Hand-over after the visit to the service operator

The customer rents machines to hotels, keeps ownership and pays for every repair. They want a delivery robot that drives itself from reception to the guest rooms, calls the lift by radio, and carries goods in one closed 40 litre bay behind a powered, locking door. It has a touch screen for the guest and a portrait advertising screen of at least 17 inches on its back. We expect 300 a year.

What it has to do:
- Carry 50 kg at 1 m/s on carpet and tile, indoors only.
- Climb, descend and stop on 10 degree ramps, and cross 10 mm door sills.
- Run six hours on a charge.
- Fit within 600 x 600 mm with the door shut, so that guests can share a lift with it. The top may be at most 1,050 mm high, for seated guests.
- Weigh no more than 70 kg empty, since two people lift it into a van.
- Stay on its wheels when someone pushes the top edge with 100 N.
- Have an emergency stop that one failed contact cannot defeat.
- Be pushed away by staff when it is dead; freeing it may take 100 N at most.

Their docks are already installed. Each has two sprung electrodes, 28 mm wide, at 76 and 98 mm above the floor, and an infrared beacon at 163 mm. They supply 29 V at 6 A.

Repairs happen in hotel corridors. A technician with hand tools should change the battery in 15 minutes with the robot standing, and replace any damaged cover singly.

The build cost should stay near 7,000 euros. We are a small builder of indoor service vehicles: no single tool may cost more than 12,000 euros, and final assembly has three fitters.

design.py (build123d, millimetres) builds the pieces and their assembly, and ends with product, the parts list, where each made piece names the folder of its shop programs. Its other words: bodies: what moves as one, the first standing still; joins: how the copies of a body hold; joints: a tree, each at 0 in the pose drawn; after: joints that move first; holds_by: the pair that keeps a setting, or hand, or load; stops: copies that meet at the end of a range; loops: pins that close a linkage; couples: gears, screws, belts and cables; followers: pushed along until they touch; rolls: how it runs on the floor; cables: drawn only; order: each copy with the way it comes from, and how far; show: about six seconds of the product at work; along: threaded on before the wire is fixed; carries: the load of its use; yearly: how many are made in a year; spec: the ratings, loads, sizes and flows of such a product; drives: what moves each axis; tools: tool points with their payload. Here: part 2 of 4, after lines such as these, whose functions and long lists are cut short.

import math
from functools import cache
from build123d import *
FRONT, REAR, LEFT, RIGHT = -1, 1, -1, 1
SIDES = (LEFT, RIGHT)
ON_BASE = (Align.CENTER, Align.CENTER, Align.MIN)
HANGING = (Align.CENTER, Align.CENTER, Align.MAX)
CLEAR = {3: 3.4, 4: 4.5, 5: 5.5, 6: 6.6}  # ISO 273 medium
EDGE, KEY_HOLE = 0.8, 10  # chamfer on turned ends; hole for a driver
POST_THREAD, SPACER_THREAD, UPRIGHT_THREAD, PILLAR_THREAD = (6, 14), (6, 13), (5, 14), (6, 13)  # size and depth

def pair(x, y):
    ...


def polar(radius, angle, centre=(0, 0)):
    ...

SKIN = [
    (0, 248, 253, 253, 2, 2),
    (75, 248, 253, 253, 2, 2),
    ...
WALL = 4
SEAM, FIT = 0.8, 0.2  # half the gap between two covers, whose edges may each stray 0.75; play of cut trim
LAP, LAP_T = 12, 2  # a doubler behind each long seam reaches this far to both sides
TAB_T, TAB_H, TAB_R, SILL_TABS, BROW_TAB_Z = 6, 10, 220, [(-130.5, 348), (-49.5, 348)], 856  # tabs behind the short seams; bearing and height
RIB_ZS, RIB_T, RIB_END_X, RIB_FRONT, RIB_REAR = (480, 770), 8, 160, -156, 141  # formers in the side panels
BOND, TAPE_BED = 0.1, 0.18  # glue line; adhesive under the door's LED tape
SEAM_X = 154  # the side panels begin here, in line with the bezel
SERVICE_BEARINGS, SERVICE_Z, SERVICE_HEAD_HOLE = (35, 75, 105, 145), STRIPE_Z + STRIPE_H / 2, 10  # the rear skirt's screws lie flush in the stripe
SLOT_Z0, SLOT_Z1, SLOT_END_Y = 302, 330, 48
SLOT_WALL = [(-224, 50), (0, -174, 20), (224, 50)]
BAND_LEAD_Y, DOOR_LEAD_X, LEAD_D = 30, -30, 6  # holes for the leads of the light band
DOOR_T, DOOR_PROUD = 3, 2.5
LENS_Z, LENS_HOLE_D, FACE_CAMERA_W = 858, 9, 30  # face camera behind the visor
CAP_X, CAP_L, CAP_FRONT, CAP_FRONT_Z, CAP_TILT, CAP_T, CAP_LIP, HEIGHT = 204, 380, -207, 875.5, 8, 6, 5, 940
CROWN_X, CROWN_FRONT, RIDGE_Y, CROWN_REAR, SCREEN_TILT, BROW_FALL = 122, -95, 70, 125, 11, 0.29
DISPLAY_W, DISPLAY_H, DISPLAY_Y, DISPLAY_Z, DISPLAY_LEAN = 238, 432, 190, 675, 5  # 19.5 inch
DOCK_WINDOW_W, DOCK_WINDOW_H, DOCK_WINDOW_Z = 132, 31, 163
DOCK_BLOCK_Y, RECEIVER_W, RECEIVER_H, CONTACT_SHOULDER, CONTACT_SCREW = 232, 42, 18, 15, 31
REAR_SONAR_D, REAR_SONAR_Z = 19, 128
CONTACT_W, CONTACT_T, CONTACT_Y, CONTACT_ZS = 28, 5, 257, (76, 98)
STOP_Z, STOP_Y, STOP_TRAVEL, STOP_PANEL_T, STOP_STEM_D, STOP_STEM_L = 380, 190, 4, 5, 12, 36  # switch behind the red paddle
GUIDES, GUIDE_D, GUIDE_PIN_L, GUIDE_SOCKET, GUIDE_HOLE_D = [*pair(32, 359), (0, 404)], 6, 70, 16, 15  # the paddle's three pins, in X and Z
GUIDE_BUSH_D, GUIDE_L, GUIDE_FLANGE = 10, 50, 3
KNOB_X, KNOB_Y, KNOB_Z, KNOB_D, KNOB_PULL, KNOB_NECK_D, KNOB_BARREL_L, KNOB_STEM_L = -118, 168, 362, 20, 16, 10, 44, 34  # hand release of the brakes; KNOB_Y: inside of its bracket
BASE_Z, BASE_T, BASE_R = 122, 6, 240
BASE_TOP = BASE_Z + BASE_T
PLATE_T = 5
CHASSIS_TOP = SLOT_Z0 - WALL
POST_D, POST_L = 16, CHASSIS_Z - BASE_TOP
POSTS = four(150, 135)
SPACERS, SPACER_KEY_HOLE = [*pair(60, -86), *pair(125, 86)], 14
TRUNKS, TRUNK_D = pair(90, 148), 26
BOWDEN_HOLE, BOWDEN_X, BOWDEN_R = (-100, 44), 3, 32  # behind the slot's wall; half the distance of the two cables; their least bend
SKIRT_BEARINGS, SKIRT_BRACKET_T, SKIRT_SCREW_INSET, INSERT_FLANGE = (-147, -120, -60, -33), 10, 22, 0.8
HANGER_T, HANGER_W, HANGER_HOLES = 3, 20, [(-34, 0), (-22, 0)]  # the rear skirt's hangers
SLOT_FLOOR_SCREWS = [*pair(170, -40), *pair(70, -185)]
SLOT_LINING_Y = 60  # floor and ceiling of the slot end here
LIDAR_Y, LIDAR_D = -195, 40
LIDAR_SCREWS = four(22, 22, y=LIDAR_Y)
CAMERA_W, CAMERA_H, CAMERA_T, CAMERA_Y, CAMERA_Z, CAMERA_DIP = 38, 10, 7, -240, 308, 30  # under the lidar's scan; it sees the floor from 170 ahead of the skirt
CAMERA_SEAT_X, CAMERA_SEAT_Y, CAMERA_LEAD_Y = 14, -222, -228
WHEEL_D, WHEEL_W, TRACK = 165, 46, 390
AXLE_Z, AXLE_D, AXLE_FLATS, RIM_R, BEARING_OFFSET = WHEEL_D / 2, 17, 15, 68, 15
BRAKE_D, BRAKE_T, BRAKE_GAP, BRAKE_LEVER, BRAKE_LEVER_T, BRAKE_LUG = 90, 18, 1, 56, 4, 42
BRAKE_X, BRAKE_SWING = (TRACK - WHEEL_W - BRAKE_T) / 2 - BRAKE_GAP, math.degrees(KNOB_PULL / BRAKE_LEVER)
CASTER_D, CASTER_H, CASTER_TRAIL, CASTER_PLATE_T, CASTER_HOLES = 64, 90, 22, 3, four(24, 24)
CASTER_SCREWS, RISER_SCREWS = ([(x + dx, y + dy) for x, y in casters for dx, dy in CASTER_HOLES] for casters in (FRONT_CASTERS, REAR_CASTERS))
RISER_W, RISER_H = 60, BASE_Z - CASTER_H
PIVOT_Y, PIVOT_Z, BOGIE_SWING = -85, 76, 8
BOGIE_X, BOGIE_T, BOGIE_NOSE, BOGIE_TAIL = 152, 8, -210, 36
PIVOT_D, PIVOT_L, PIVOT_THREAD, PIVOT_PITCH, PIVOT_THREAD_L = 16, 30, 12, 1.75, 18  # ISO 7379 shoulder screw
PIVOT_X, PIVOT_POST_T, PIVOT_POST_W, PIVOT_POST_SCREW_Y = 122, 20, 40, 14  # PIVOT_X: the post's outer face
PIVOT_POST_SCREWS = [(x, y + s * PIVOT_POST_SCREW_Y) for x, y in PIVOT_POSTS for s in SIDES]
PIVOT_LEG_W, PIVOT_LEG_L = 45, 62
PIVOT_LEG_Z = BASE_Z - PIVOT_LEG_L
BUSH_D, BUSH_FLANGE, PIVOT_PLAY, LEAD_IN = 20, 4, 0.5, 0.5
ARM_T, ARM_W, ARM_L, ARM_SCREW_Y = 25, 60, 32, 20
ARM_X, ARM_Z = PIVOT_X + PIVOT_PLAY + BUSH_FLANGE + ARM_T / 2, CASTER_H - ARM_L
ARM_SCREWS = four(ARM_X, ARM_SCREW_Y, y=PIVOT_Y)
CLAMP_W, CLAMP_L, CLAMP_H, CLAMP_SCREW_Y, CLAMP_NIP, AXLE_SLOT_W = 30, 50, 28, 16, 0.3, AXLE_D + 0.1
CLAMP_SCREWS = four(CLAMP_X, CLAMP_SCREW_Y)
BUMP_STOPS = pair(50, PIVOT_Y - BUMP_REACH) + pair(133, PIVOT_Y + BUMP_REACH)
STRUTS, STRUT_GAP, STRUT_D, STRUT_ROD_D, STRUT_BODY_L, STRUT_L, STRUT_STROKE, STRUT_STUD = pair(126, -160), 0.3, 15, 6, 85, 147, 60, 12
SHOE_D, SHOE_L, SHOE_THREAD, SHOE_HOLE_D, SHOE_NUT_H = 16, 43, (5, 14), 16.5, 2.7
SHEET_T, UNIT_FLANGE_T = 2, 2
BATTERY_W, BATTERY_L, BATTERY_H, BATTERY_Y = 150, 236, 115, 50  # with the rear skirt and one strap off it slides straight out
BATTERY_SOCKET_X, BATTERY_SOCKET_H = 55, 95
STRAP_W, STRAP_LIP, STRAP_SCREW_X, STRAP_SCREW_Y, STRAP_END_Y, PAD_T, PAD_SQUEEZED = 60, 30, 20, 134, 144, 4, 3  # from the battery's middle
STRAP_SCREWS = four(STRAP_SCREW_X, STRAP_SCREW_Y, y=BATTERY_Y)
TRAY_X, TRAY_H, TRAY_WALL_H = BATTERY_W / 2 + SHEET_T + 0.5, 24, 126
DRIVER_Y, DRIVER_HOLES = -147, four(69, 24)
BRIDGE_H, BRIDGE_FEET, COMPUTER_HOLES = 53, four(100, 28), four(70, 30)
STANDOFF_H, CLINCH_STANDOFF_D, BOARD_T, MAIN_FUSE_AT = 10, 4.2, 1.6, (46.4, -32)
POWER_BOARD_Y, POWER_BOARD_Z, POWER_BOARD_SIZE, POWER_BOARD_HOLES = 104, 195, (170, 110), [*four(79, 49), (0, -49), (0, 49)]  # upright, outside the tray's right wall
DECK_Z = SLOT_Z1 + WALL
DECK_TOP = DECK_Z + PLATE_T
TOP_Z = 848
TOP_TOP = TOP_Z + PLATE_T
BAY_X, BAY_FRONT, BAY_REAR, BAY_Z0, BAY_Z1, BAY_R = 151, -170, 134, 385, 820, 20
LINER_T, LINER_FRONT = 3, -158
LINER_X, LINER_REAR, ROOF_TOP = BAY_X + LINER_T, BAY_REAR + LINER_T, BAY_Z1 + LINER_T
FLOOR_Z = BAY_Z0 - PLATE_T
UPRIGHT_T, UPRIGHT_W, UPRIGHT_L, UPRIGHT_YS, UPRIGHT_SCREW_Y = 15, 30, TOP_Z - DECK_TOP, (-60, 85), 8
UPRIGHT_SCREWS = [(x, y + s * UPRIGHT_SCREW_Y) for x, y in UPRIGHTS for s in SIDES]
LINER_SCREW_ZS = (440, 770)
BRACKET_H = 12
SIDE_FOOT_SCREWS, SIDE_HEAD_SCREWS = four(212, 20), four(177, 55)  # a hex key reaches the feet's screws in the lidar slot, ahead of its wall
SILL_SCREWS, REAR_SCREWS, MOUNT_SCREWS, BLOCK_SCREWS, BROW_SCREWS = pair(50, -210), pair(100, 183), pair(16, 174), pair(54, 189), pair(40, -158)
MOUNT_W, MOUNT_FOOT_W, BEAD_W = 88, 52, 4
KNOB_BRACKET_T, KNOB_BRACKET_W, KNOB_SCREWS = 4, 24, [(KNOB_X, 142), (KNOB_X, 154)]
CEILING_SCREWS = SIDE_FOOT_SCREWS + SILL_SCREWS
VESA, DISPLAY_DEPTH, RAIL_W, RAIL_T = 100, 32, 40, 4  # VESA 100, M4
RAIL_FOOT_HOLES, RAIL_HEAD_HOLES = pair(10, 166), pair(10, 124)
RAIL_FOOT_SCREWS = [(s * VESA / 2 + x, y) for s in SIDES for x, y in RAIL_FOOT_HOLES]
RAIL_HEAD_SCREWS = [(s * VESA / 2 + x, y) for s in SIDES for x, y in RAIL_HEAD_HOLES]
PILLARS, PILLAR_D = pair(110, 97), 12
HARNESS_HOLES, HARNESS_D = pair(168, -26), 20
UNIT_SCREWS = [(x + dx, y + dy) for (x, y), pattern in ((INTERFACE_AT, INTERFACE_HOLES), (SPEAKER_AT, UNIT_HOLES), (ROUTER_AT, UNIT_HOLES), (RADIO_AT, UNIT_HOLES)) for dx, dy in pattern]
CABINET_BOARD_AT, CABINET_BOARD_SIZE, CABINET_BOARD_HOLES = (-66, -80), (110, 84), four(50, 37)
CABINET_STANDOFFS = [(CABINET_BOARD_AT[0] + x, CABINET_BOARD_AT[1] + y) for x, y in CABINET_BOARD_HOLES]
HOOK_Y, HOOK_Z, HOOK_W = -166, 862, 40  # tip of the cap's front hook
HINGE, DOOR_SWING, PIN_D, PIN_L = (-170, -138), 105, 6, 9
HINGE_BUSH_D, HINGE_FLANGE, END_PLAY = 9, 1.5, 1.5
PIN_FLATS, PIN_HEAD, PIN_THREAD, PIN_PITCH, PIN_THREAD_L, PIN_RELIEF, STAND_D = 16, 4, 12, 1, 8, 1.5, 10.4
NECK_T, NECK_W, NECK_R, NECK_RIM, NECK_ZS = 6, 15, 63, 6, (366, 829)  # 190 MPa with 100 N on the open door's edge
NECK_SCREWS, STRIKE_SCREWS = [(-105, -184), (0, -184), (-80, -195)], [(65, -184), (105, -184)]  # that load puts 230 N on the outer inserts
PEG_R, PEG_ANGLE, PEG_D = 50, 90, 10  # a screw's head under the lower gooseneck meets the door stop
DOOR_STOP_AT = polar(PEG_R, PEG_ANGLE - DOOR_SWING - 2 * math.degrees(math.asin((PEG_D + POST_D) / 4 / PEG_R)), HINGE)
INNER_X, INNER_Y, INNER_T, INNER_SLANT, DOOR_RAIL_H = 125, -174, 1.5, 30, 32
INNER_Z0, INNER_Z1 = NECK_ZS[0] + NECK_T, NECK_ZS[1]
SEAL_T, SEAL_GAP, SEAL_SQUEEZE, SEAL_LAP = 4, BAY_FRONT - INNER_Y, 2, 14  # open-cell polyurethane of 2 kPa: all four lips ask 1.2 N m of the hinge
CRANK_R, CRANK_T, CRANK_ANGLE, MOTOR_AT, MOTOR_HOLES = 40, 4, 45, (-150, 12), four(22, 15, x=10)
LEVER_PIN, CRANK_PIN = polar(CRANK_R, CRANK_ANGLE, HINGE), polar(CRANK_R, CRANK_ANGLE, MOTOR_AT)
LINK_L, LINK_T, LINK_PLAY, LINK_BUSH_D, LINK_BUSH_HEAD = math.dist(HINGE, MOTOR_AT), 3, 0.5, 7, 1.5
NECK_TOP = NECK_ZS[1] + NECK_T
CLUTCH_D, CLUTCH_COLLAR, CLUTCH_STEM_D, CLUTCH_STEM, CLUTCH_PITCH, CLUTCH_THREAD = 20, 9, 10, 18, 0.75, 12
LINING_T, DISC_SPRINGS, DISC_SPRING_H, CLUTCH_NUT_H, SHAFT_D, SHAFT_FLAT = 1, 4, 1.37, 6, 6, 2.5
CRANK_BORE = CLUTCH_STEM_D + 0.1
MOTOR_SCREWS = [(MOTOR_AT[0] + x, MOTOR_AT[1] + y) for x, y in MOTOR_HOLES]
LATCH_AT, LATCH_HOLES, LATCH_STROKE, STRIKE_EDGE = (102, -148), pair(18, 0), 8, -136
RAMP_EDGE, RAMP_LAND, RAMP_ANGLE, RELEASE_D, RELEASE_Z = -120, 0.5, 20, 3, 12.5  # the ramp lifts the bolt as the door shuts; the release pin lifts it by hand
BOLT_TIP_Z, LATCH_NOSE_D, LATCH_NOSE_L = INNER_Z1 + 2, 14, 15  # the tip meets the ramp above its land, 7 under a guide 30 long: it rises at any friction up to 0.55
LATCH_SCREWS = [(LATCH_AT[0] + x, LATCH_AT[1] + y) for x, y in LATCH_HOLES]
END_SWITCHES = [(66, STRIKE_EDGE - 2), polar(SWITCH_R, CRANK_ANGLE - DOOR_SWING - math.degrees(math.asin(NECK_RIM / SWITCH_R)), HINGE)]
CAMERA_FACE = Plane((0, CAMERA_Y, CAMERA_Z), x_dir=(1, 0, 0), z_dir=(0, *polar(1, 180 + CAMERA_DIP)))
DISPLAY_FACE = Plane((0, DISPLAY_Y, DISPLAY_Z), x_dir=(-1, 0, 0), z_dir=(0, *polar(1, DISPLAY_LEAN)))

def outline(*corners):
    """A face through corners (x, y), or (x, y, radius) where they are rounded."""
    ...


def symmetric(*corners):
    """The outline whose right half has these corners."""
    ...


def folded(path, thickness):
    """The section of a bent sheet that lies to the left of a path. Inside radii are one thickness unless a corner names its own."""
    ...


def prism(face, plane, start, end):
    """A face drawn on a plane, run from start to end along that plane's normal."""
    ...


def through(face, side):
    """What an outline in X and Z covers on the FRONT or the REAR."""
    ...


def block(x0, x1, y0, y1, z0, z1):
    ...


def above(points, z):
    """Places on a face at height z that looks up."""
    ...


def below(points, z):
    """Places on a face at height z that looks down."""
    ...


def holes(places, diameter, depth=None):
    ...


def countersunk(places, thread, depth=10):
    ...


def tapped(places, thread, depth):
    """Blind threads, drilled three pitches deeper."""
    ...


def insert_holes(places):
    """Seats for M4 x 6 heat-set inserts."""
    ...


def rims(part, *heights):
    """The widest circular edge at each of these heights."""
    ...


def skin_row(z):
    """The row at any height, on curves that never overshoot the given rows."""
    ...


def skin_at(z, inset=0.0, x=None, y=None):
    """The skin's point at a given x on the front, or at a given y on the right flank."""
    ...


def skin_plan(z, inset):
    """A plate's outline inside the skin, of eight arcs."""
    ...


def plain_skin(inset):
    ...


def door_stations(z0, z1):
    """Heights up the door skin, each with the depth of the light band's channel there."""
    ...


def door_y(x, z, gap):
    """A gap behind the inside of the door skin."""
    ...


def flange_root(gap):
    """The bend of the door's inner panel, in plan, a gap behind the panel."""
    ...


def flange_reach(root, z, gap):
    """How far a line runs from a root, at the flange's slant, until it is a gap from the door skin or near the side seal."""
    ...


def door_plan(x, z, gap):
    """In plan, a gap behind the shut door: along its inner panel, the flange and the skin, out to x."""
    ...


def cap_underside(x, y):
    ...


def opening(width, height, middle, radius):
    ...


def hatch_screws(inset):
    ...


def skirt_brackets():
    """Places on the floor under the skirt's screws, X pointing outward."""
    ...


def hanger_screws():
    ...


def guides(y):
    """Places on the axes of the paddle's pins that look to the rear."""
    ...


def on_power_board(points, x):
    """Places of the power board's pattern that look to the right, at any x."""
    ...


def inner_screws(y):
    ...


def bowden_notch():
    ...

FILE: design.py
def make_slot_floor():
    with BuildPart() as floor:
        with BuildSketch():
            add(skin_plan(SLOT_Z0, WALL + 2 * FIT))
            split(bisect_by=Plane.XZ.offset(-SLOT_LINING_Y))
            add(bowden_notch(), mode=Mode.SUBTRACT)
            add(symmetric((CAMERA_SEAT_X + BOND, CAMERA_SEAT_Y + BOND), (CAMERA_SEAT_X + BOND, -260)), mode=Mode.SUBTRACT)
        extrude(amount=WALL)
        holes([(0, LIDAR_Y)], LIDAR_D + 2)
        holes(LIDAR_SCREWS, KEY_HOLE)
        holes(SPACERS[:2], POST_D + 2)
        countersunk(above(SLOT_FLOOR_SCREWS, WALL), 4)
    return floor.part


def make_slot_ceiling():
    with BuildPart() as ceiling:
        with BuildSketch():
            add(skin_plan(DECK_Z, WALL + 2 * FIT))
            split(bisect_by=Plane.XZ.offset(-SLOT_LINING_Y))
            add(bowden_notch(), mode=Mode.SUBTRACT)
        extrude(amount=WALL)
        holes(SPACERS[:2], POST_D + 2)
        holes([HINGE], PIN_FLATS + 4)
        countersunk(below(CEILING_SCREWS, 0), 4)
    return ceiling.part


def make_slot_wall():
    """The V behind the lidar: it leaves 270 degrees free and hides spacers and trunks."""
    with BuildPart() as wall:
        with BuildSketch():
            add(folded(SLOT_WALL, LINER_T))
        extrude(amount=SLOT_Z1 - SLOT_Z0 - 2 * FIT)
    return wall.part


# ---------------------------------------------------------------- Carriers bonded inside the covers
# Each is bonded in a jig that holds the cover by its trimmed edges and the carrier by its screw holes

def make_skirt_bracket():
    lean = round(skin_row(BASE_TOP)[0] - skin_row(BASE_TOP + SKIRT_BRACKET_T)[0], 1)
    reach, radius = SKIRT_SCREW_INSET - WALL - BOND - lean, SKIN[0][1] - WALL
    with BuildPart() as bracket:
        with BuildSketch():
            add(outline((-9, -10, 4), (reach + 2, -20), (reach + 2, 20), (-9, 10, 4)))
            with Locations((reach - radius, 0)):
                Circle(radius, mode=Mode.INTERSECT)
        extrude(amount=SKIRT_BRACKET_T)
        holes([(0, 0)], 5)
    return bracket.part


def make_skirt_hanger():
    """Hangs under the base plate and takes one screw of the rear skirt."""
    with BuildPart() as hanger:
        with BuildSketch(Plane.XZ):
            add(folded([(0, SERVICE_Z - 7), (0, SERVICE_Z + 15), (-6, BASE_Z), (-41, BASE_Z)], HANGER_T))
        extrude(amount=HANGER_W / 2, both=True)
        holes(above(HANGER_HOLES, BASE_Z), CLEAR[4], 5)
        holes([Pos(0, 0, SERVICE_Z) * Rot(0, 90, 0)], 4, 5)
    return hanger.part


def make_seam_tab():
    """Bonded behind a side panel, it reaches across the seam and backs the sill. Its crown lies on the origin."""
    with BuildPart() as tab:
        with BuildSketch():
            with BuildLine(mode=Mode.PRIVATE):
                arc = CenterArc((0, -TAB_R), TAB_R - TAB_T / 2, 86, 8)
            SlotArc(arc, TAB_T)
        extrude(amount=TAB_H / 2, both=True)
    return tab.part


def make_brow_tab():
    """Backs the brow's end in the same way. It is drawn for the right side, and turned over for the left."""
    with BuildPart() as tab:
        with BuildSketch():
            with BuildLine(mode=Mode.PRIVATE):
                arc = ThreePointArc([tuple(skin_at(BROW_TAB_Z, WALL + BOND + TAB_T / 2, x=SEAM_X + dx))[:2] for dx in (-LAP, 0, LAP)])
            SlotArc(arc, TAB_T)
        extrude(amount=TAB_H)
    return tab.part


def side_rib(z):
    """Bonded across a side panel from the door jamb to the rear edge; its straight middle bears on both uprights. It is turned over for the left side."""
    def wall(y):
        return (min(skin_at(z + rise, WALL + BOND, y=y).X for rise in (0, RIB_T)), y)

    seat, (front, rear) = LINER_X + UPRIGHT_T, UPRIGHT_YS
    ys = [RIB_FRONT + (RIB_REAR - RIB_FRONT) * (1 - polar(1, 15 * k)[0]) / 2 for k in range(13)]
    with BuildPart() as rib:
        with BuildSketch():
            with BuildLine():
                Spline([wall(y) for y in ys])
                Polyline(wall(RIB_REAR), (RIB_END_X, RIB_REAR), (seat, rear + UPRIGHT_W / 2), (seat, front - UPRIGHT_W / 2), (RIB_END_X, RIB_FRONT), wall(RIB_FRONT))
            make_face()
        extrude(amount=RIB_T)
    return rib.part


def make_lower_rib():
    return side_rib(RIB_ZS[0])


def make_upper_rib():
    return side_rib(RIB_ZS[1])


def make_side_foot():
    with BuildPart() as foot:
        add(prism(outline((203, -30, 6), (214, -48, 6), (250, -52), (250, 52), (214, 48, 6), (203, 30, 6)), Plane.XY, DECK_TOP, DECK_TOP + BRACKET_H))
        add(plain_skin(WALL + BOND), mode=Mode.INTERSECT)
        insert_holes(below(SIDE_FOOT_SCREWS[1::2], DECK_TOP))
    return foot.part


def make_side_head():
    with BuildPart() as head:
        add(prism(outline((171, -64, 4), (210, -64), (210, 64), (171, 64, 4), (171, 46, 4), (187, 40, 4), (187, -40, 4), (171, -46, 4)), Plane.XY, TOP_TOP, TOP_TOP + BRACKET_H))
        add(plain_skin(WALL + BOND), mode=Mode.INTERSECT)
        holes(above(SIDE_HEAD_SCREWS[1::2], TOP_TOP), CLEAR[4])
    return head.part


def make_sill_foot():
    with BuildPart() as foot:
        add(prism(symmetric((32, -220, 5), (40, -201, 5), (60, -201, 6), (80, -250)), Plane.XY, DECK_TOP, DECK_TOP + BRACKET_H))
        add(plain_skin(WALL + BOND), mode=Mode.INTERSECT)
        insert_holes(below(SILL_SCREWS, DECK_TOP))
    return foot.part


def make_rear_foot():
    with BuildPart() as foot:
        add(prism(symmetric((50, 207, 30), (88, 174, 8), (116, 174, 5), (116, 250)), Plane.XY, DECK_Z - BRACKET_H, DECK_Z))
        add(plain_skin(WALL + BOND), mode=Mode.INTERSECT)
        holes(above(REAR_SCREWS, DECK_Z), CLEAR[4])
    return foot.part


def make_switch_mount():
    """A steel angle on the deck for the stop switch and the paddle's guides; a blow of 250 N on the paddle's top puts 60 MPa into its bend."""
    top = GUIDES[-1][1] + 10
    with BuildPart() as mount:
        with BuildSketch(Plane.YZ):
            add(folded([(150, DECK_TOP), (STOP_Y + STOP_PANEL_T, DECK_TOP), (STOP_Y + STOP_PANEL_T, top)], STOP_PANEL_T))
        extrude(amount=MOUNT_W / 2, both=True)
        add(through(symmetric((MOUNT_W / 2, DECK_TOP), (MOUNT_W / 2, GUIDES[0][1] + 10, 10), (14, top, 10)), REAR), mode=Mode.INTERSECT)
        for s in SIDES:  # the foot passes between the display's rails
            add(prism(outline((s * MOUNT_FOOT_W / 2, 140), (s * MOUNT_FOOT_W / 2, 177, 3), (s * MOUNT_W, 177), (s * MOUNT_W, 140)), Plane.XY, DECK_TOP, top), mode=Mode.SUBTRACT)
        holes(guides(STOP_Y + STOP_PANEL_T), GUIDE_BUSH_D, 6)
        with BuildSketch(Plane.XZ.offset(-STOP_Y)):  # IEC 60947-5-1 panel hole, 22 mm, with its key notch
            with Locations((0, STOP_Z)):
                Circle(22.3 / 2)
                Rectangle(3.2, 13, align=(Align.CENTER, Align.MIN))
        extrude(amount=-STOP_PANEL_T, mode=Mode.SUBTRACT)
        holes(above(MOUNT_SCREWS, DECK_TOP), 4, 6)
    return mount.part


def make_release_bracket():
    """A steel angle on the deck that takes the pull on the brakes' release knob. The control drops into its slot with its nut on."""
    face = KNOB_Y + KNOB_BRACKET_T
    with BuildPart() as bracket:
        with BuildSketch(Plane.YZ.offset(KNOB_X)):
            add(folded([(135, DECK_TOP), (face, DECK_TOP), (face, KNOB_Z + 11)], KNOB_BRACKET_T))
        extrude(amount=KNOB_BRACKET_W / 2, both=True)
        with BuildSketch(Plane.XZ.offset(-face)):
            SlotCenterPoint((KNOB_X, KNOB_Z + 11), (KNOB_X, KNOB_Z), KNOB_NECK_D + 0.3)
        extrude(amount=KNOB_BRACKET_T, mode=Mode.SUBTRACT)
        holes(above(KNOB_SCREWS, DECK_TOP), 4, 5)
    return bracket.part


def make_hatch_block():
    """Stands on the deck behind the switch mount and takes the hatch's screws."""
    relief = (MOUNT_W / 2 + 2, STOP_Y + STOP_PANEL_T + 2, 2)
    with BuildPart() as bar:
        add(prism(symmetric(relief, (relief[0], 182), (92, 182), (92, 250)), Plane.XY, DECK_TOP, DECK_TOP + 23))
        add(block(-relief[0], relief[0], STOP_Y, 250, DECK_TOP + 11, STOP_Z), mode=Mode.SUBTRACT)  # the paddle's lower bosses pass here
        add(plain_skin(WALL), mode=Mode.INTERSECT)
        insert_holes(below(BLOCK_SCREWS, DECK_TOP) + hatch_screws(WALL + FIT))
    return bar.part


def hook_line(y, lift=0.0):
    """A point in Y and Z on the underside of the cap's hook, which slides in along the cap's front facet."""
    return (y, HOOK_Z + BROW_FALL * (y - HOOK_Y) + lift)


def make_brow_carrier():
    """Holds the brow and the face camera, and has the pocket that the cap hooks into."""
    with BuildPart() as carrier:
        add(prism(outline((-210, TOP_TOP), (-151, TOP_TOP), (-151, TOP_TOP + BRACKET_H), (-210, TOP_TOP + BRACKET_H)), Plane.YZ, -48, 48))
        add(prism(outline((-210, TOP_TOP), (-156, TOP_TOP), (-156, 874), (-176, 874), (-196, 868), (-210, 868)), Plane.YZ, -28, 28))
        add(plain_skin(WALL + BOND), mode=Mode.INTERSECT)
        add(block(-FACE_CAMERA_W / 2 - BOND, FACE_CAMERA_W / 2 + BOND, -210, -186, TOP_Z, LENS_Z + 6 + BOND), mode=Mode.SUBTRACT)
        add(block(-3, 3, -190, -140, TOP_Z, TOP_TOP + 6), mode=Mode.SUBTRACT)
        pocket = outline(hook_line(HOOK_Y - 1, -1), hook_line(-140, -1), hook_line(-140, 4.2), hook_line(HOOK_Y - 2, 4.2))
        add(prism(pocket, Plane.YZ, -HOOK_W / 2 - 0.5, HOOK_W / 2 + 0.5), mode=Mode.SUBTRACT)
        holes(above(BROW_SCREWS, TOP_TOP), CLEAR[4])
    return carrier.part


def make_cap_hook():
    with BuildPart() as hook:
        with BuildSketch(Plane.YZ):
            add(outline(hook_line(HOOK_Y), (*hook_line(-130), 3), (-130, cap_underside(0, -130) - BOND), (-148, cap_underside(0, -148) - BOND),
                        (*hook_line(-148, 4), 2), hook_line(HOOK_Y + 3, 4), hook_line(HOOK_Y, 2)))
        extrude(amount=HOOK_W / 2, both=True)
    return hook.part


def make_dock_block():
    """Insulator for the charging contacts; it also holds the rear sonar and the dock receiver."""
    with BuildPart() as dock:
        add(prism(symmetric((26, 67, 4), (26, 108, 4), (15, 112, 3), (15, 144, 3), (26, 148, 3), (26, 184, 4)), Plane.XZ, -DOCK_BLOCK_Y, -270))
        add(plain_skin(WALL + BOND), mode=Mode.INTERSECT)
        for z in CONTACT_ZS:
            low, high = z - CONTACT_T / 2 - BOND, z + CONTACT_T / 2 + BOND
            add(block(-CONTACT_W / 2 - BOND, CONTACT_W / 2 + BOND, 200, 270, low, high), mode=Mode.SUBTRACT)
            add(block(-CONTACT_W / 2 - 7, CONTACT_W / 2 + 7, CONTACT_Y - CONTACT_SHOULDER, 270, low, high), mode=Mode.SUBTRACT)
        holes([Pos(0, DOCK_BLOCK_Y, REAR_SONAR_Z) * Rot(-90, 0, 0)], REAR_SONAR_D + 2 * BOND)
        add(through(opening(RECEIVER_W + 2 * BOND, RECEIVER_H + 2 * BOND, DOCK_WINDOW_Z, 2), REAR), mode=Mode.SUBTRACT)
    return dock.part


def make_charging_contact():
    """Its tip on the origin; its shoulders lie between dock block and skirt. The dock's electrodes are the sprung side."""
    x = CONTACT_W / 2
    with BuildPart() as contact:
        with BuildSketch():
            add(symmetric((x, -37, 2), (x, -CONTACT_SHOULDER), (x + 6, -CONTACT_SHOULDER), (x + 6, -9.5), (x, -9.5), (x, 0, 3)))
        extrude(amount=CONTACT_T)
        holes([(0, -CONTACT_SCREW)], 4)
    return contact.part


# ---------------------------------------------------------------- Chassis

def shifted(points, y):
    return [(px, py + y) for px, py in points]


def make_base_plate():
    well = [(260, -106), (166, -106, 6), (166, -74, 6), (148, -74, 6), (148, 54, 6), (166, 54, 6), (166, 106, 6), (260, 106)]  # brake and wheel
    with BuildPart() as plate:
        with BuildSketch():
            Circle(BASE_R)
            for s in SIDES:
                add(outline(*((s * x, *rest) for x, *rest in well)), mode=Mode.SUBTRACT)
            with Locations(*pair(97, -3)):  # motor leads
                RectangleRounded(24, 60, 8, mode=Mode.SUBTRACT)
            add(symmetric((32, 204, 6), (32, 260)), mode=Mode.SUBTRACT)  # dock block
            add(symmetric((10, -226, 6), (10, -260)), mode=Mode.SUBTRACT)  # underglow lead
        extrude(amount=BASE_T)
        holes(POSTS + PIVOT_POST_SCREWS, CLEAR[6])
        holes(STRUTS, SHOE_HOLE_D)
        holes(SPACERS, SPACER_KEY_HOLE)  # a driver reaches the cabinet's screws through these
        holes(skirt_brackets(), CLEAR[5])  # wide, to set the skirt's gaps; the inserts' flanges cover them
        holes(RISER_SCREWS + STRAP_SCREWS + BUMP_STOPS, 5)
        holes(shifted(DRIVER_HOLES + BRIDGE_FEET, DRIVER_Y) + hanger_screws(), 4)
    return plate.part


def make_chassis_plate():
    with BuildPart() as plate:
        with BuildSketch():
            add(skin_plan(SLOT_Z0, WALL + 3))
            add(symmetric((4, CAMERA_LEAD_Y + 3, 3), (4, -260)), mode=Mode.SUBTRACT)  # depth camera's lead
        extrude(amount=PLATE_T)
        holes([(0, LIDAR_Y)], LIDAR_D + 1)
        holes([*TRUNKS, BOWDEN_HOLE], TRUNK_D)
        holes(SPACERS, CLEAR[6])
        holes(REAR_SCREWS + MOUNT_SCREWS + BLOCK_SCREWS, KEY_HOLE)
        holes(STRUTS, 5)
        holes(SLOT_FLOOR_SCREWS, 4)
        countersunk(above(POSTS + PIVOT_POST_SCREWS, PLATE_T), 6)
        countersunk(above(LIDAR_SCREWS, PLATE_T), 4)
    return plate.part


def pillar(diameter, length, thread, depth):
    with BuildPart() as rod:
        Cylinder(diameter / 2, length, align=ON_BASE)
        chamfer(rims(rod, 0, length), EDGE)
        tapped(below([(0, 0)], 0) + above([(0, 0)], length), thread, depth)
    return rod.part


def sleeve(length, bore):
    with BuildPart() as spacer:
        Cylinder(POST_D / 2, length, align=ON_BASE)
        chamfer(rims(spacer, 0, length), EDGE)
        Hole(bore / 2)
    return spacer.part


def flanged_bush(bore, diameter, length, flange_d, flange_t):
    """The flange lies under z = 0, the body above it."""
    with BuildPart() as bush:
        Cylinder(flange_d / 2, flange_t, align=HANGING)
        Cylinder(diameter / 2, length, align=ON_BASE)
        chamfer(rims(bush, length), 0.5)
        Hole(bore / 2)
    return bush.part


def ring(outside, bore, height):
    with BuildPart() as washer:
        Cylinder(outside / 2, height, align=ON_BASE)
        Hole(bore / 2)
    return washer.part


def make_chassis_post():
    return pillar(POST_D, POST_L, *POST_THREAD)


def make_pivot_post():
    """Stands over a pivot leg, and leads its load up to the chassis plate."""
    ends = [(0, s * PIVOT_POST_SCREW_Y) for s in SIDES]
    with BuildPart() as post:
        Box(PIVOT_POST_T, PIVOT_POST_W, POST_L, align=ON_BASE)
        tapped(below(ends, 0) + above(ends, POST_L), *POST_THREAD)
    return post.part


def make_pivot_leg():
    """Hangs under the base plate on two screws into the post above, and carries the shoulder screw."""
    with BuildPart() as leg:
        Box(PIVOT_POST_T, PIVOT_LEG_W, PIVOT_LEG_L, align=ON_BASE)
        holes([(0, s * PIVOT_POST_SCREW_Y) for s in SIDES], CLEAR[6])
        holes([Pos(0, 0, PIVOT_Z - PIVOT_LEG_Z) * Rot(0, 90, 0)], PIVOT_THREAD)
    return leg.part


def make_pivot_arm():
    """Hangs under the bogie plate."""
    with BuildPart() as arm:
        Box(ARM_T, ARM_W, ARM_L, align=ON_BASE)
        countersunk(below([(0, s * ARM_SCREW_Y) for s in SIDES], 0), 6, ARM_L)
        with Locations(Pos(-ARM_T / 2, 0, PIVOT_Z - ARM_Z) * Rot(0, -90, 0)):
            CounterSinkHole(BUSH_D / 2, BUSH_D / 2 + LEAD_IN, ARM_T, 90)
    return arm.part


def make_pivot_bush():
    """Its flange lies between arm and leg. Pressed 0.08 tight, it closes to run 0.2 free on the screw's ground shoulder, at 1 MPa under full load."""
    return flanged_bush(PIVOT_D + 0.3, BUSH_D + 0.08, ARM_T, 26, BUSH_FLANGE)


def make_bogie_plate():
    """A nose for the front casters and the gas springs, a beam behind the pivots and two tails for the axles. Countersunk screws centre arms and clamps on it."""
    inner = BOGIE_X - CLAMP_W - 4
    with BuildPart() as plate:
        with BuildSketch():
            add(symmetric((90, BOGIE_NOSE, 6), (140, -166, 10), (BOGIE_X, -118, 10), (BOGIE_X, BOGIE_TAIL, 4), (inner, BOGIE_TAIL, 4), (inner, -22, 12)))
            with Locations((0, PIVOT_Y)):  # for the pivot legs, and a way to the cabinet's front screws
                RectangleRounded(2 * PIVOT_X + 5, PIVOT_LEG_W + 13, 4, mode=Mode.SUBTRACT)
        extrude(amount=BOGIE_T)
        holes(CASTER_SCREWS, 5)
        holes(CLAMP_SCREWS + ARM_SCREWS, 6)
    return plate.part


def make_spring_shoe():
    """Slides in the base plate, which keeps side loads off the gas spring's rod. Its thread sets the gap over the bogie."""
    with BuildPart() as shoe:
        Cylinder(SHOE_D / 2, SHOE_L, align=ON_BASE)
        chamfer(rims(shoe, 0, SHOE_L), 2)
        tapped(above([(0, 0)], SHOE_L), *SHOE_THREAD)
    return shoe.part


def make_axle_clamp():
    """Its slot is shallower than the axle's flats, so that the screws press the axle against the bogie plate."""
    with BuildPart() as clamp:
        Box(CLAMP_W, CLAMP_L, CLAMP_H, align=ON_BASE)
        with Locations((0, 0, CLAMP_H)):
            Box(CLAMP_W, AXLE_SLOT_W, AXLE_FLATS - CLAMP_NIP, align=HANGING, mode=Mode.SUBTRACT)
        countersunk(below([(0, s * CLAMP_SCREW_Y) for s in SIDES], 0), 6, CLAMP_H)
    return clamp.part


def make_caster_riser():
    with BuildPart() as riser:
        Box(RISER_W, RISER_W, RISER_H, align=ON_BASE)
        holes(CASTER_HOLES, CLEAR[5])
    return riser.part


def make_battery_tray():
    """A channel that guides the battery; its tall right wall carries the power board."""
    front, rear, rise = BATTERY_Y - STRAP_END_Y, BATTERY_Y + STRAP_END_Y, POWER_BOARD_Y - POWER_BOARD_SIZE[0] / 2 - 5
    with BuildPart() as tray:
        add(prism(folded([(-TRAY_X, TRAY_H), (-TRAY_X, 0), (TRAY_X, 0), (TRAY_X, TRAY_WALL_H)], SHEET_T), Plane.XZ, -front, -rear))
        with BuildSketch(Plane.YZ):
            add(outline((front, 0), (rear, 0), (rear, TRAY_WALL_H, 5), (rise, TRAY_WALL_H, 5), (rise - 30, TRAY_H, 8), (front, TRAY_H)))
        extrude(amount=TRAY_X, both=True, mode=Mode.INTERSECT)
        with BuildSketch():  # only a tongue runs on under the front strap
            for s in SIDES:
                add(outline((s * (STRAP_W / 2 + 4), front), (s * (STRAP_W / 2 + 4), front + 22, 5), (s * TRAY_X, front + 22), (s * TRAY_X, front)))
        extrude(amount=TRAY_H, mode=Mode.SUBTRACT)
        holes(STRAP_SCREWS, CLEAR[5])
        holes([Pos(0, 0, -BASE_TOP) * place for place in on_power_board(POWER_BOARD_HOLES, TRAY_X)], CLINCH_STANDOFF_D, 3)
    return tray.part


def make_battery_strap():
    """About the middle of the battery's underside: a foot, a wall against the battery's end and a lip over it."""
    end, top = BATTERY_L / 2 + 0.5, BATTERY_H + PAD_SQUEEZED
    with BuildPart() as strap:
        with BuildSketch(Plane.YZ):
            add(folded([(end - STRAP_LIP, top), (end, top), (end, 0), (STRAP_END_Y, 0)], SHEET_T))
        extrude(amount=STRAP_W / 2, both=True)
        holes(pair(STRAP_SCREW_X, STRAP_SCREW_Y), CLEAR[5])
    return strap.part


def make_battery_pad():
    with BuildPart() as pad:
        with BuildSketch():
            RectangleRounded(STRAP_W, STRAP_LIP - 6, 2)
        extrude(amount=PAD_T)
    return pad.part

def make_computer_bridge():
    with BuildPart() as bridge:
        with BuildSketch(Plane.XZ):
            add(folded([(-108, 0), (-85, 0), (-85, BRIDGE_H), (85, BRIDGE_H), (85, 0), (108, 0)], SHEET_T))
        extrude(amount=40, both=True)
        with BuildSketch(Plane.XY.offset(BRIDGE_H)):
            RectangleRounded(100, 50, 8)
        extrude(amount=SHEET_T, mode=Mode.SUBTRACT)
        holes(BRIDGE_FEET, CLEAR[4])
        holes(COMPUTER_HOLES, 5.4)  # M4 self-clinching nuts
    return bridge.part


def make_camera_seat():
    """Fills a notch of the slot floor and aims the depth camera down over the skirt's rim, through open air."""
    with BuildPart() as seat:
        with BuildSketch(Plane.YZ):
            add(outline((CAMERA_Y + 3, CHASSIS_TOP), (CAMERA_SEAT_Y, CHASSIS_TOP), (CAMERA_SEAT_Y, CAMERA_Z + 4, 3), (CAMERA_Y + 8, CAMERA_Z + 4), (CAMERA_Y + 3, CAMERA_Z - 2)))
        extrude(amount=CAMERA_SEAT_X, both=True)
        with Locations(CAMERA_FACE):
            Box(CAMERA_W, CAMERA_H + 2 * BOND, 2 * (CAMERA_T + BOND), mode=Mode.SUBTRACT)
        add(block(-3, 3, CAMERA_Y, CAMERA_LEAD_Y + 3, CHASSIS_TOP, SLOT_Z1), mode=Mode.SUBTRACT)
    return seat.part


def bare_board(size, screws):
    with BuildPart() as board:
        with BuildSketch():
            Rectangle(*size)
        extrude(amount=BOARD_T)
        holes(screws, 3.2)
    return board.part


def make_power_board():
    with BuildPart() as board:
        add(bare_board(POWER_BOARD_SIZE, POWER_BOARD_HOLES))
        holes([MAIN_FUSE_AT], 2.4)  # the fuse holder's peg
    return board.part


def make_cabinet_board():
    return bare_board(CABINET_BOARD_SIZE, CABINET_BOARD_HOLES)


# ---------------------------------------------------------------- Cabinet frame and bay

def make_deck():
    with BuildPart() as deck:
        with BuildSketch():
            add(skin_plan(DECK_TOP, WALL + 2))
            for s in SIDES:  # room for the rear lap
                add(outline((s * 128, 184), (s * 178, 137), (s * 200, 200)), mode=Mode.SUBTRACT)
        extrude(amount=PLATE_T)
        holes([*TRUNKS, BOWDEN_HOLE], TRUNK_D)
        holes(SPACERS, CLEAR[6])
        holes(CEILING_SCREWS + MOUNT_SCREWS + BLOCK_SCREWS + KNOB_SCREWS + RAIL_FOOT_SCREWS, CLEAR[4])
        holes([HINGE], PIN_THREAD)
        holes(REAR_SCREWS, 4)
        countersunk(below(UPRIGHT_SCREWS, 0), 5)
        countersunk(below([DOOR_STOP_AT], 0), 6)
    return deck.part


def make_deck_spacer():
    return pillar(POST_D, DECK_Z - CHASSIS_TOP, *SPACER_THREAD)


def make_floor_spacer():
    return sleeve(FLOOR_Z - DECK_TOP, CLEAR[6])


def make_cargo_floor():
    with BuildPart() as floor:
        with BuildSketch():
            add(symmetric(*((*corner, 3) for corner in door_plan(BAY_X - 0.5, BAY_Z0, SEAL_GAP)), (BAY_X - 0.5, BAY_REAR - 0.5, BAY_R)))
        extrude(amount=PLATE_T)
        countersunk(above(SPACERS, PLATE_T), 6)
    return floor.part


def make_upright():
    ends = [(0, -UPRIGHT_SCREW_Y), (0, UPRIGHT_SCREW_Y)]
    with BuildPart() as upright:
        Box(UPRIGHT_T, UPRIGHT_W, UPRIGHT_L, align=ON_BASE)
        tapped(below(ends, 0) + above(ends, UPRIGHT_L), *UPRIGHT_THREAD)
        holes([Pos(0, 0, z - DECK_TOP) * Rot(0, 90, 0) for z in LINER_SCREW_ZS], 4)
    return upright.part


def make_liner():
    """Sides and back of the bay, bent hot from one sheet."""
    x, y = LINER_X, LINER_REAR
    with BuildPart() as liner:
        with BuildSketch():
            add(folded([(x, LINER_FRONT), (x, y, BAY_R), (-x, y, BAY_R), (-x, LINER_FRONT)], LINER_T))
        extrude(amount=BAY_Z1 - FLOOR_Z)
        holes([Pos(0, y, z - FLOOR_Z) * Rot(0, 90, 0) for y in UPRIGHT_YS for z in LINER_SCREW_ZS], CLEAR[4])
    return liner.part


def make_floor_bead():
    """A fillet of sealant that closes the gap between cargo floor and liner against spills."""
    with BuildPart() as bead:
        with BuildLine() as corner:
            FilletPolyline((BAY_X, LINER_FRONT), (BAY_X, BAY_REAR), (-BAY_X, BAY_REAR), (-BAY_X, LINER_FRONT), radius=BAY_R)
        with BuildSketch(Plane.XZ.offset(-LINER_FRONT)):
            add(outline((BAY_X, 0), (BAY_X, BEAD_W), (BAY_X - BEAD_W, 0)))
        sweep(path=corner.line)
    return bead.part


def make_liner_roof():
    with BuildPart() as roof:
        with BuildSketch():
            add(symmetric(*((*corner, 2) for corner in door_plan(LINER_X, BAY_Z1, SEAL_GAP)), (LINER_X, LINER_REAR, BAY_R + LINER_T)))
        extrude(amount=LINER_T)
    return roof.part


def make_side_seal():
    """A foam lip on the liner's side, drawn in Y and Z; the door skin shuts against its edge and bends it."""
    low, high = FLOOR_Z - SEAL_T, ROOF_TOP + SEAL_T
    edge = [(door_y(LINER_X + SEAL_T, z, depth - SEAL_SQUEEZE), z) for z, depth in door_stations(low, high)]
    with BuildPart() as seal:
        with BuildSketch():
            add(outline(*edge, (LINER_FRONT + SEAL_LAP, high), (LINER_FRONT + SEAL_LAP, low)))
        extrude(amount=SEAL_T)
    return seal.part


def cross_seal(z):
    """A foam lip under the floor or on the roof: it stands out 6, and the shut door squeezes it to 4."""
    with BuildPart() as seal:
        with BuildSketch():
            add(symmetric(*door_plan(LINER_X, z + SEAL_T / 2, -SEAL_SQUEEZE), (LINER_X, BAY_FRONT + SEAL_LAP)))
        extrude(amount=SEAL_T)
    return seal.part


def make_floor_seal():
    return cross_seal(FLOOR_Z - SEAL_T)


def make_roof_seal():
    return cross_seal(ROOF_TOP)


def make_top_plate():
    with BuildPart() as plate:
        with BuildSketch():
            add(symmetric((184, -168, 25), (184, 136, 25)))
        extrude(amount=PLATE_T)
        holes([MOTOR_AT], CLUTCH_D + 2)
        holes([LEVER_PIN], 14)  # the link's screw goes in through here
        holes(HARNESS_HOLES, HARNESS_D)
        holes([LATCH_AT], LATCH_NOSE_D + 0.5)
        holes(END_SWITCHES, 8)
        holes([HINGE], PIN_THREAD)
        holes(UPRIGHT_SCREWS, CLEAR[5])
        holes(PILLARS, CLEAR[6])
        holes(MOTOR_SCREWS, CLEAR[3])
        holes(SIDE_HEAD_SCREWS + BROW_SCREWS + RAIL_HEAD_SCREWS, 4)
        holes(UNIT_SCREWS + LATCH_SCREWS + CABINET_STANDOFFS, 3)
    return plate.part


def vesa_screws(xs, depth):
    return [DISPLAY_FACE.location * place for place in below([(x, s * VESA / 2) for x in xs for s in SIDES], -depth)]


def make_display_rail():
    """Rises from the deck inside the bezel's edge, and leans with the display up to the top plate."""
    def back(z):
        lean = math.radians(DISPLAY_LEAN)
        return (DISPLAY_Y - DISPLAY_DEPTH / math.cos(lean) - (z - DISPLAY_Z) * math.tan(lean), z)

    with BuildPart() as rail:
        with BuildSketch(Plane.YZ):
            add(folded([(175, DECK_TOP + RAIL_T), (140, DECK_TOP + RAIL_T), back(590), back(TOP_TOP + RAIL_T), (115, TOP_TOP + RAIL_T)], RAIL_T))
        extrude(amount=RAIL_W / 2, both=True)
        holes(above(RAIL_FOOT_HOLES, DECK_TOP), 4, 5)
        holes(above(RAIL_HEAD_HOLES, TOP_TOP) + vesa_screws([0], DISPLAY_DEPTH), CLEAR[4], 5)
    return rail.part


def make_cap_pillar():
    return pillar(PILLAR_D, HEIGHT - CAP_T - TOP_TOP, *PILLAR_THREAD)


# ---------------------------------------------------------------- Door and its drive

def door_rail(z0, hinge_places):
    """A ribbed cross member bonded to the door skin."""
    with BuildPart() as rail:
        add(block(2 * INNER_T + 1 - INNER_X, INNER_X - 2 * INNER_T - 1, -260, INNER_Y - INNER_T, z0, z0 + DOOR_RAIL_H))
        add(plain_skin(DOOR_T - DOOR_PROUD + BOND), mode=Mode.INTERSECT)
        for x in (DOOR_LEAD_X, -DOOR_LEAD_X):  # windows, one of them for the light's lead
            front = round(skin_at(z0 + DOOR_RAIL_H, 5, x=50).Y)
            add(prism(outline((x - 20, front, 3), (x + 20, front, 3), (x + 20, INNER_Y - 6, 3), (x - 20, INNER_Y - 6, 3)), Plane.XY, z0, z0 + DOOR_RAIL_H), mode=Mode.SUBTRACT)
        insert_holes(hinge_places + [place for place in inner_screws(INNER_Y - INNER_T) if z0 < place.position.Z < z0 + DOOR_RAIL_H])
    return rail.part


def make_lower_door_rail():
    return door_rail(INNER_Z0, below(NECK_SCREWS, INNER_Z0))


def make_upper_door_rail():
    return door_rail(INNER_Z1 - DOOR_RAIL_H, above(NECK_SCREWS + STRIKE_SCREWS, INNER_Z1))


def make_door_inner_panel():
    """A shallow tray whose flanges slant out to the door skin, so that the seals run across them unbroken."""
    root, (x, y) = flange_root(-INNER_T), polar(45, -INNER_SLANT, flange_root(0))
    offcut = outline(*((flange_reach(root, z, depth + 1), z) for z, depth in door_stations(INNER_Z0, INNER_Z1)), (50, INNER_Z1), (50, INNER_Z0))
    with BuildPart() as panel:
        add(prism(folded([(x, y), (INNER_X, INNER_Y), (-INNER_X, INNER_Y), (-x, y)], INNER_T), Plane.XY, INNER_Z0, INNER_Z1))
        trim = prism(offcut, Plane(root, x_dir=polar(1, -INNER_SLANT), z_dir=polar(1, -INNER_SLANT - 90)), -5, 5)
        add([trim, trim.mirror(Plane.YZ)], mode=Mode.SUBTRACT)
        holes(inner_screws(INNER_Y), CLEAR[4], 5)
    return panel.part


def make_gooseneck():
    """About the hinge pin: a web, an arc that passes round the jamb, and a foot on the door rail."""
    screws = [(x - HINGE[0], y - HINGE[1]) for x, y in NECK_SCREWS]
    web, foot_y = [(0, 0), polar(NECK_R, CRANK_ANGLE), polar(PEG_R, PEG_ANGLE)], screws[0][1]
    heel = -math.degrees(math.asin(-foot_y / NECK_R))
    with BuildPart() as neck:
        with BuildSketch() as plan:
            for corners in (web, screws[::-1]):
                offset(outline(*corners), NECK_RIM, mode=Mode.ADD)
            with BuildLine(mode=Mode.PRIVATE):
                arc = CenterArc((0, 0), NECK_R, heel, CRANK_ANGLE - heel)
            SlotArc(arc, NECK_W)
            SlotCenterPoint(((polar(NECK_R, heel)[0] + screws[1][0]) / 2, foot_y), screws[1], NECK_W + 1)
            with Locations(*web):
                Circle(9)
            for throat in (polar(NECK_R - NECK_W / 2, CRANK_ANGLE - 6), polar(NECK_R + NECK_W / 2, heel + 14)):
                fillet(plan.vertices().sort_by_distance((*throat, 0))[0], 4)
        extrude(amount=NECK_T)
        holes([(0, 0)], HINGE_BUSH_D)
        holes(web[2:], 6)
        holes([polar(CRANK_R, CRANK_ANGLE)], 4)
        holes(screws, CLEAR[4])
    return neck.part


def make_hinge_bush():
    """Its flange is caught between the gooseneck and the pin's stand."""
    return flanged_bush(PIN_D, HINGE_BUSH_D + 0.06, NECK_T, 14, HINGE_FLANGE)


def hinge_pin(stand):
    """Screwed through its plate from outside once the door is in place; z = 0 is under its head. The journal runs 0.1 free in the pressed bush."""
    shoulder = PLATE_T + stand
    with BuildPart() as pin:
        with BuildSketch():
            RegularPolygon(PIN_FLATS / 2, 6, major_radius=False)
        extrude(amount=-PIN_HEAD)
        with Locations((0, 0, PIN_RELIEF)):
            Cylinder(PIN_THREAD / 2, PIN_THREAD_L - PIN_RELIEF - EDGE, align=ON_BASE)
        with Locations((0, 0, PIN_THREAD_L)):
            Cone(PIN_THREAD / 2, STAND_D / 2, EDGE, align=HANGING)
        Cylinder(STAND_D / 2, shoulder, align=ON_BASE)
        Cylinder((PIN_D - 0.16) / 2, shoulder + PIN_L, align=ON_BASE)
        chamfer(rims(pin, shoulder + PIN_L), EDGE)
    return pin.part


def make_lower_hinge_pin():
    return hinge_pin(NECK_ZS[0] - HINGE_FLANGE - DECK_TOP)


def make_upper_hinge_pin():
    return hinge_pin(TOP_Z - NECK_TOP - HINGE_FLANGE - END_PLAY)


def make_door_stop():
    """Stands on the deck; the lower gooseneck passes over it."""
    height = NECK_ZS[0] - HINGE_FLANGE - DECK_TOP
    with BuildPart() as stop:
        Cylinder(POST_D / 2, height, align=ON_BASE)
        chamfer(rims(stop, 0, height), EDGE)
        tapped(below([(0, 0)], 0), *SPACER_THREAD)
    return stop.part


def make_strike():
    with BuildPart() as strike:
        with BuildSketch():
            add(outline((55, -192, 4), (116, -192, 4), (116, RAMP_EDGE, 4), (88, RAMP_EDGE, 4), (88, STRIKE_EDGE, 4), (55, STRIKE_EDGE, 4)))
        extrude(amount=NECK_T)
        split(bisect_by=Plane((0, RAMP_EDGE, RAMP_LAND), z_dir=(0, *polar(1, 90 - RAMP_ANGLE))), keep=Keep.BOTTOM)
        holes([LATCH_AT], 11)  # 1.5 round the bolt
        holes(STRIKE_SCREWS, CLEAR[4], 10)
    return strike.part


def make_crank():
    with BuildPart() as crank:
        with BuildSketch():
            Circle(CLUTCH_D / 2 + 1)
            SlotCenterPoint((CRANK_R / 2, 0), (CRANK_R, 0), 14)
        extrude(amount=CRANK_T)
        holes([(0, 0)], CRANK_BORE)
        holes([(CRANK_R, 0)], 4)
    return crank.part


def make_link():
    with BuildPart() as link:
        with BuildSketch():
            SlotCenterPoint((LINK_L / 2, 0), (LINK_L, 0), 14)
        extrude(amount=LINK_T)
        holes([(0, 0), (LINK_L, 0)], LINK_BUSH_D)
    return link.part


def make_link_bush():
    return flanged_bush(4.1, LINK_BUSH_D - 0.06, LINK_T + LINK_PLAY, 10, LINK_BUSH_HEAD)


def make_clutch_hub():
    """The collar lies above z = 0; crank, linings, disc springs and lock nut go on the stem under it."""
    with BuildPart() as hub:
        Cylinder(CLUTCH_D / 2, CLUTCH_COLLAR, align=ON_BASE)
        Cylinder(CLUTCH_STEM_D / 2, CLUTCH_STEM, align=HANGING)
        chamfer(rims(hub, CLUTCH_COLLAR, -CLUTCH_STEM), EDGE)
        Hole(SHAFT_D / 2)
        holes([Pos(CLUTCH_D / 2, 0, CLUTCH_COLLAR / 2) * Rot(0, 90, 0)], 4, CLUTCH_D / 2)
    return hub.part


def make_clutch_lining():
    return ring(CLUTCH_D, CLUTCH_STEM_D + 0.3, LINING_T)


# ---------------------------------------------------------------- Bought units

def make_hub_stator():
    """Axle with two flats and a bore for the lead, spider, wound core of 27 teeth and encoder board"""
    inboard = TRACK / 2 - BOGIE_X + CLAMP_W
    with BuildPart() as stator:
        with BuildSketch():
            Circle(59)
            Circle(38, mode=Mode.SUBTRACT)
            with PolarLocations(54, 27):
                Rectangle(16, 3, mode=Mode.SUBTRACT)
        extrude(amount=12, both=True)
        Cylinder(39, 4)
        with Locations((0, 0, 7)):
            Cylinder(22, 2)
        with Locations((0, 0, -inboard)):
            Cylinder(AXLE_D / 2, inboard + 20, align=ON_BASE)
            Hole(3.5, inboard - 6)
            with GridLocations(AXLE_FLATS + 4, 0, 2, 1):
                Box(4, AXLE_D, CLAMP_W + 1, align=ON_BASE, mode=Mode.SUBTRACT)
    return stator.part


def make_hub_rotor():
    """Drum with 30 magnets, and covers with two bearing seats"""
    half = WHEEL_W / 2
    with BuildPart() as rotor:
        with BuildSketch(Plane.XZ):
            add(outline((10, -half), (RIM_R, -half), (RIM_R, half), (0, half), (0, 21), (14, 21), (14, 20), (17.5, 20), (17.5, 10), (22, 10), (22, 19), (63, 19),
                        (63, -19), (22, -19), (22, -10), (17.5, -10), (17.5, -20), (14, -20), (14, -21), (10, -21)))
        revolve(axis=Axis.Z)
        with PolarLocations(61.6, 30):
            Box(3.6, 11, 24)
    return rotor.part


def brake_lever_outline(play=0.0):
    """A cam ring round the axle, with an arm that points forward."""
    with BuildSketch(mode=Mode.PRIVATE) as lever:
        Circle(20 + play)
        SlotCenterPoint((-BRAKE_LEVER / 2, 0), (0, 0), 10)
        Circle(12.1 - play, mode=Mode.SUBTRACT)
    return lever.sketch.face()


def make_hub_brake():
    """The spring-applied brake on the motor's inner side, with a slot for its release lever and a lug for the Bowden casing. X points to the rear and Y up"""
    with BuildPart() as brake:
        Cylinder(BRAKE_D / 2, BRAKE_T)
        chamfer(rims(brake, -BRAKE_T / 2, BRAKE_T / 2), 2)
        with BuildSketch():
            add(outline((0, BRAKE_LUG), (-BRAKE_LEVER - 6, BRAKE_LUG, 2), (-BRAKE_LEVER - 6, BRAKE_LUG - 8, 2), (0, BRAKE_LUG - 8)))
        extrude(amount=5, both=True)
        holes([Pos(-BRAKE_LEVER, BRAKE_LUG) * Rot(-90, 0, 0)], 3, 9)
        with BuildSketch():
            for swing in (0, BRAKE_SWING / 2, BRAKE_SWING):
                add(brake_lever_outline(0.1), rotation=-swing)
        extrude(amount=BRAKE_LEVER_T / 2 + 0.1, both=True, mode=Mode.SUBTRACT)
        Hole(AXLE_D / 2)
    return brake.part


def make_brake_lever():
    """Pulled up with 30 N, it frees the brake without power and opens the brake's switch"""
    with BuildPart() as lever:
        with BuildSketch():
            add(brake_lever_outline())
        extrude(amount=BRAKE_LEVER_T / 2, both=True)
        holes([(-BRAKE_LEVER, 0)], 4)
    return lever.part


def make_release_barrel():
    """The barrel that both Bowden casings end in lies under z = 0, its threaded neck above it."""
    with BuildPart() as barrel:
        Cylinder(7.5, KNOB_BARREL_L, align=HANGING)
        Cylinder(KNOB_NECK_D / 2, 10, align=ON_BASE)
        holes([(0, 0, 10)], 6.1, 24)
        holes(below(pair(BOWDEN_X, 0), -KNOB_BARREL_L), 2, 11)
        with Locations((0, 0, -KNOB_STEM_L)):
            Cylinder(5.05, 6 + KNOB_PULL, align=ON_BASE, mode=Mode.SUBTRACT)
    return barrel.part


def make_release_knob():
    with BuildPart() as knob:
        with BuildSketch(Plane.XZ):
            add(outline((0, -KNOB_STEM_L), (5, -KNOB_STEM_L), (5, 6 - KNOB_STEM_L), (3, 6 - KNOB_STEM_L), (3, 38, 3), (KNOB_D / 2, 40, 1.5), (KNOB_D / 2, 45, 2), (0, 45)))
        revolve(axis=Axis.Z)
    return knob.part


def make_gas_spring():
    """Hangs rod down from its stud; z = 0 is the stud's shoulder"""
    with BuildPart() as tube:
        Cylinder(STRUT_D / 2, STRUT_BODY_L, align=HANGING)
        chamfer(rims(tube, 0, -STRUT_BODY_L), 1)
        Cylinder(2.5, PLATE_T, align=ON_BASE)
        holes(below([(0, 0)], -STRUT_BODY_L), STRUT_ROD_D + 0.1, 16)
        with Locations((0, 0, 15 - STRUT_BODY_L)):
            Cylinder(6.05, 6 + STRUT_STROKE, align=ON_BASE, mode=Mode.SUBTRACT)
    return tube.part


def make_gas_spring_rod():
    with BuildPart() as rod:
        with Locations((0, 0, 15 - STRUT_BODY_L)):
            Cylinder(6, 6, align=ON_BASE)
            Cylinder(STRUT_ROD_D / 2, STRUT_L + 15 - STRUT_BODY_L, align=HANGING)
        with Locations((0, 0, -STRUT_L)):
            Cylinder(2.5, STRUT_STUD, align=HANGING)
    return rod.part


def make_hub_bearing():
    """6003-2RS, 17 x 35 x 10"""
    with BuildPart() as bearing:
        with BuildSketch(Plane.XZ):
            with Locations((13, 0)):
                Rectangle(9, 10)
                with GridLocations(0, 10, 1, 2):
                    Rectangle(3.5, 1, mode=Mode.SUBTRACT)
        revolve(axis=Axis.Z)
    return bearing.part


def make_tyre():
    with BuildPart() as tyre:
        with BuildSketch(Plane.XZ):
            add(outline((RIM_R, -WHEEL_W / 2), (WHEEL_D / 2, -WHEEL_W / 2, 7), (WHEEL_D / 2, WHEEL_W / 2, 7), (RIM_R, WHEEL_W / 2)))
            with Locations((WHEEL_D / 2, -7), (WHEEL_D / 2, 7)):
                Rectangle(4, 2.5, mode=Mode.SUBTRACT)
        revolve(axis=Axis.Z)
    return tyre.part


def make_caster_plate():
    """Top plate with ball race and king pin; z = 0 is its mounting face."""
    with BuildPart() as plate:
        with BuildSketch():
            RectangleRounded(62, 62, 7)
        extrude(amount=-CASTER_PLATE_T)
        Cylinder(22, 8, align=HANGING)
        Cylinder(5, 14, align=HANGING)
        with Locations((0, 0, -13.1)):
            Cylinder(9, 2, align=HANGING)
        holes(CASTER_HOLES, CLEAR[5])
    return plate.part


def make_caster_fork():
    """Crown, legs, thread guards and axle; z = 0 is the floor."""
    axle, crown = (CASTER_TRAIL, CASTER_D / 2), CASTER_H - 13
    with BuildPart() as fork:
        with BuildSketch(Plane.YZ):
            add(outline((-15, crown), (axle[0] - 9, axle[1] - 9, 8), (axle[0] + 12, axle[1] - 9, 8), (15, crown)))
        extrude(amount=16, both=True)
        with BuildSketch(Plane.YZ):
            with Locations(axle):
                Circle(22)
        extrude(amount=13.5, both=True)
        add(block(-12.5, 12.5, -60, 60, 0, crown), mode=Mode.SUBTRACT)
        with Locations((0, 0, crown)):
            Cylinder(22.5, 5, align=ON_BASE)
            Hole(5.05, 6)
        with Locations((0, *axle)):
            Cylinder(4, 37, rotation=(0, 90, 0))
    return fork.part


def make_caster_wheel():
    with BuildPart() as wheel:
        Cylinder(CASTER_D / 2, 22)
        fillet(rims(wheel, -11, 11), 5)
        Cylinder(9, 24.8)
        Hole(4.05)
    return wheel.part


def make_battery():
    with BuildPart() as battery:
        Box(BATTERY_W, BATTERY_L, BATTERY_H, align=ON_BASE)
        fillet(battery.edges(), 5)
        with Locations((BATTERY_SOCKET_X, BATTERY_L / 2, BATTERY_SOCKET_H)):  # XT90 socket
            Box(20, 12, 12)
        with Locations((-BATTERY_SOCKET_X, BATTERY_L / 2, BATTERY_SOCKET_H)):  # switch input
            Box(8, 12, 6)
        with BuildSketch(Plane.YZ.offset(-BATTERY_SOCKET_X)):  # handle
            with Locations((BATTERY_L / 2, 45)):
                RectangleRounded(52, 76, 10)
                RectangleRounded(42, 66, 5, mode=Mode.SUBTRACT)
        extrude(amount=8, both=True)
    return battery.part


def cased_unit(size, flange, screws, thread, sockets=(), fins=0, fan=0):
    """A case on a 2 mm mounting flange, with keyed sockets (x0, x1, y0, y1, z0, z1), cooling fins and a fan."""
    length, width, height = size
    with BuildPart() as unit:
        with BuildSketch():
            RectangleRounded(flange, width, 3)
        extrude(amount=UNIT_FLANGE_T)
        with BuildSketch():
            RectangleRounded(length, width, 3)
        extrude(amount=height)
        with Locations((0, 0, height)):
            if fins:
                with GridLocations((length - 10) / fins, 0, fins, 1):
                    Box(4, width, 5, align=HANGING, mode=Mode.SUBTRACT)
            if fan:
                Cylinder(fan / 2 + 2, 8, align=HANGING)
                Cylinder(fan / 2, 8, align=HANGING, mode=Mode.SUBTRACT)
                Cylinder(fan / 5, 8, align=HANGING)
                with PolarLocations(fan / 3.2, 7):
                    Box(fan / 3.2, 1.5, 8, rotation=(0, 0, 20), align=HANGING)
        add([block(*socket) for socket in sockets])
        holes(screws, CLEAR[thread])
    return unit.part


def make_servo_driver():
    return cased_unit((126, 96, 31), 150, DRIVER_HOLES, 4, [(-56, -30, -58, -48, 10, 24), (30, 56, -58, -48, 10, 24), (-22, -4, -58, -48, 10, 24), (6, 20, -56, -48, 12, 22)], fins=12)


def make_navigation_computer():
    return cased_unit((128, 86, 42), 152, COMPUTER_HOLES, 4, [(s * 64, s * 70, y - 7, y + 7, 20, 30) for s in SIDES for y in (-16, 0, 16)], fins=12, fan=56)
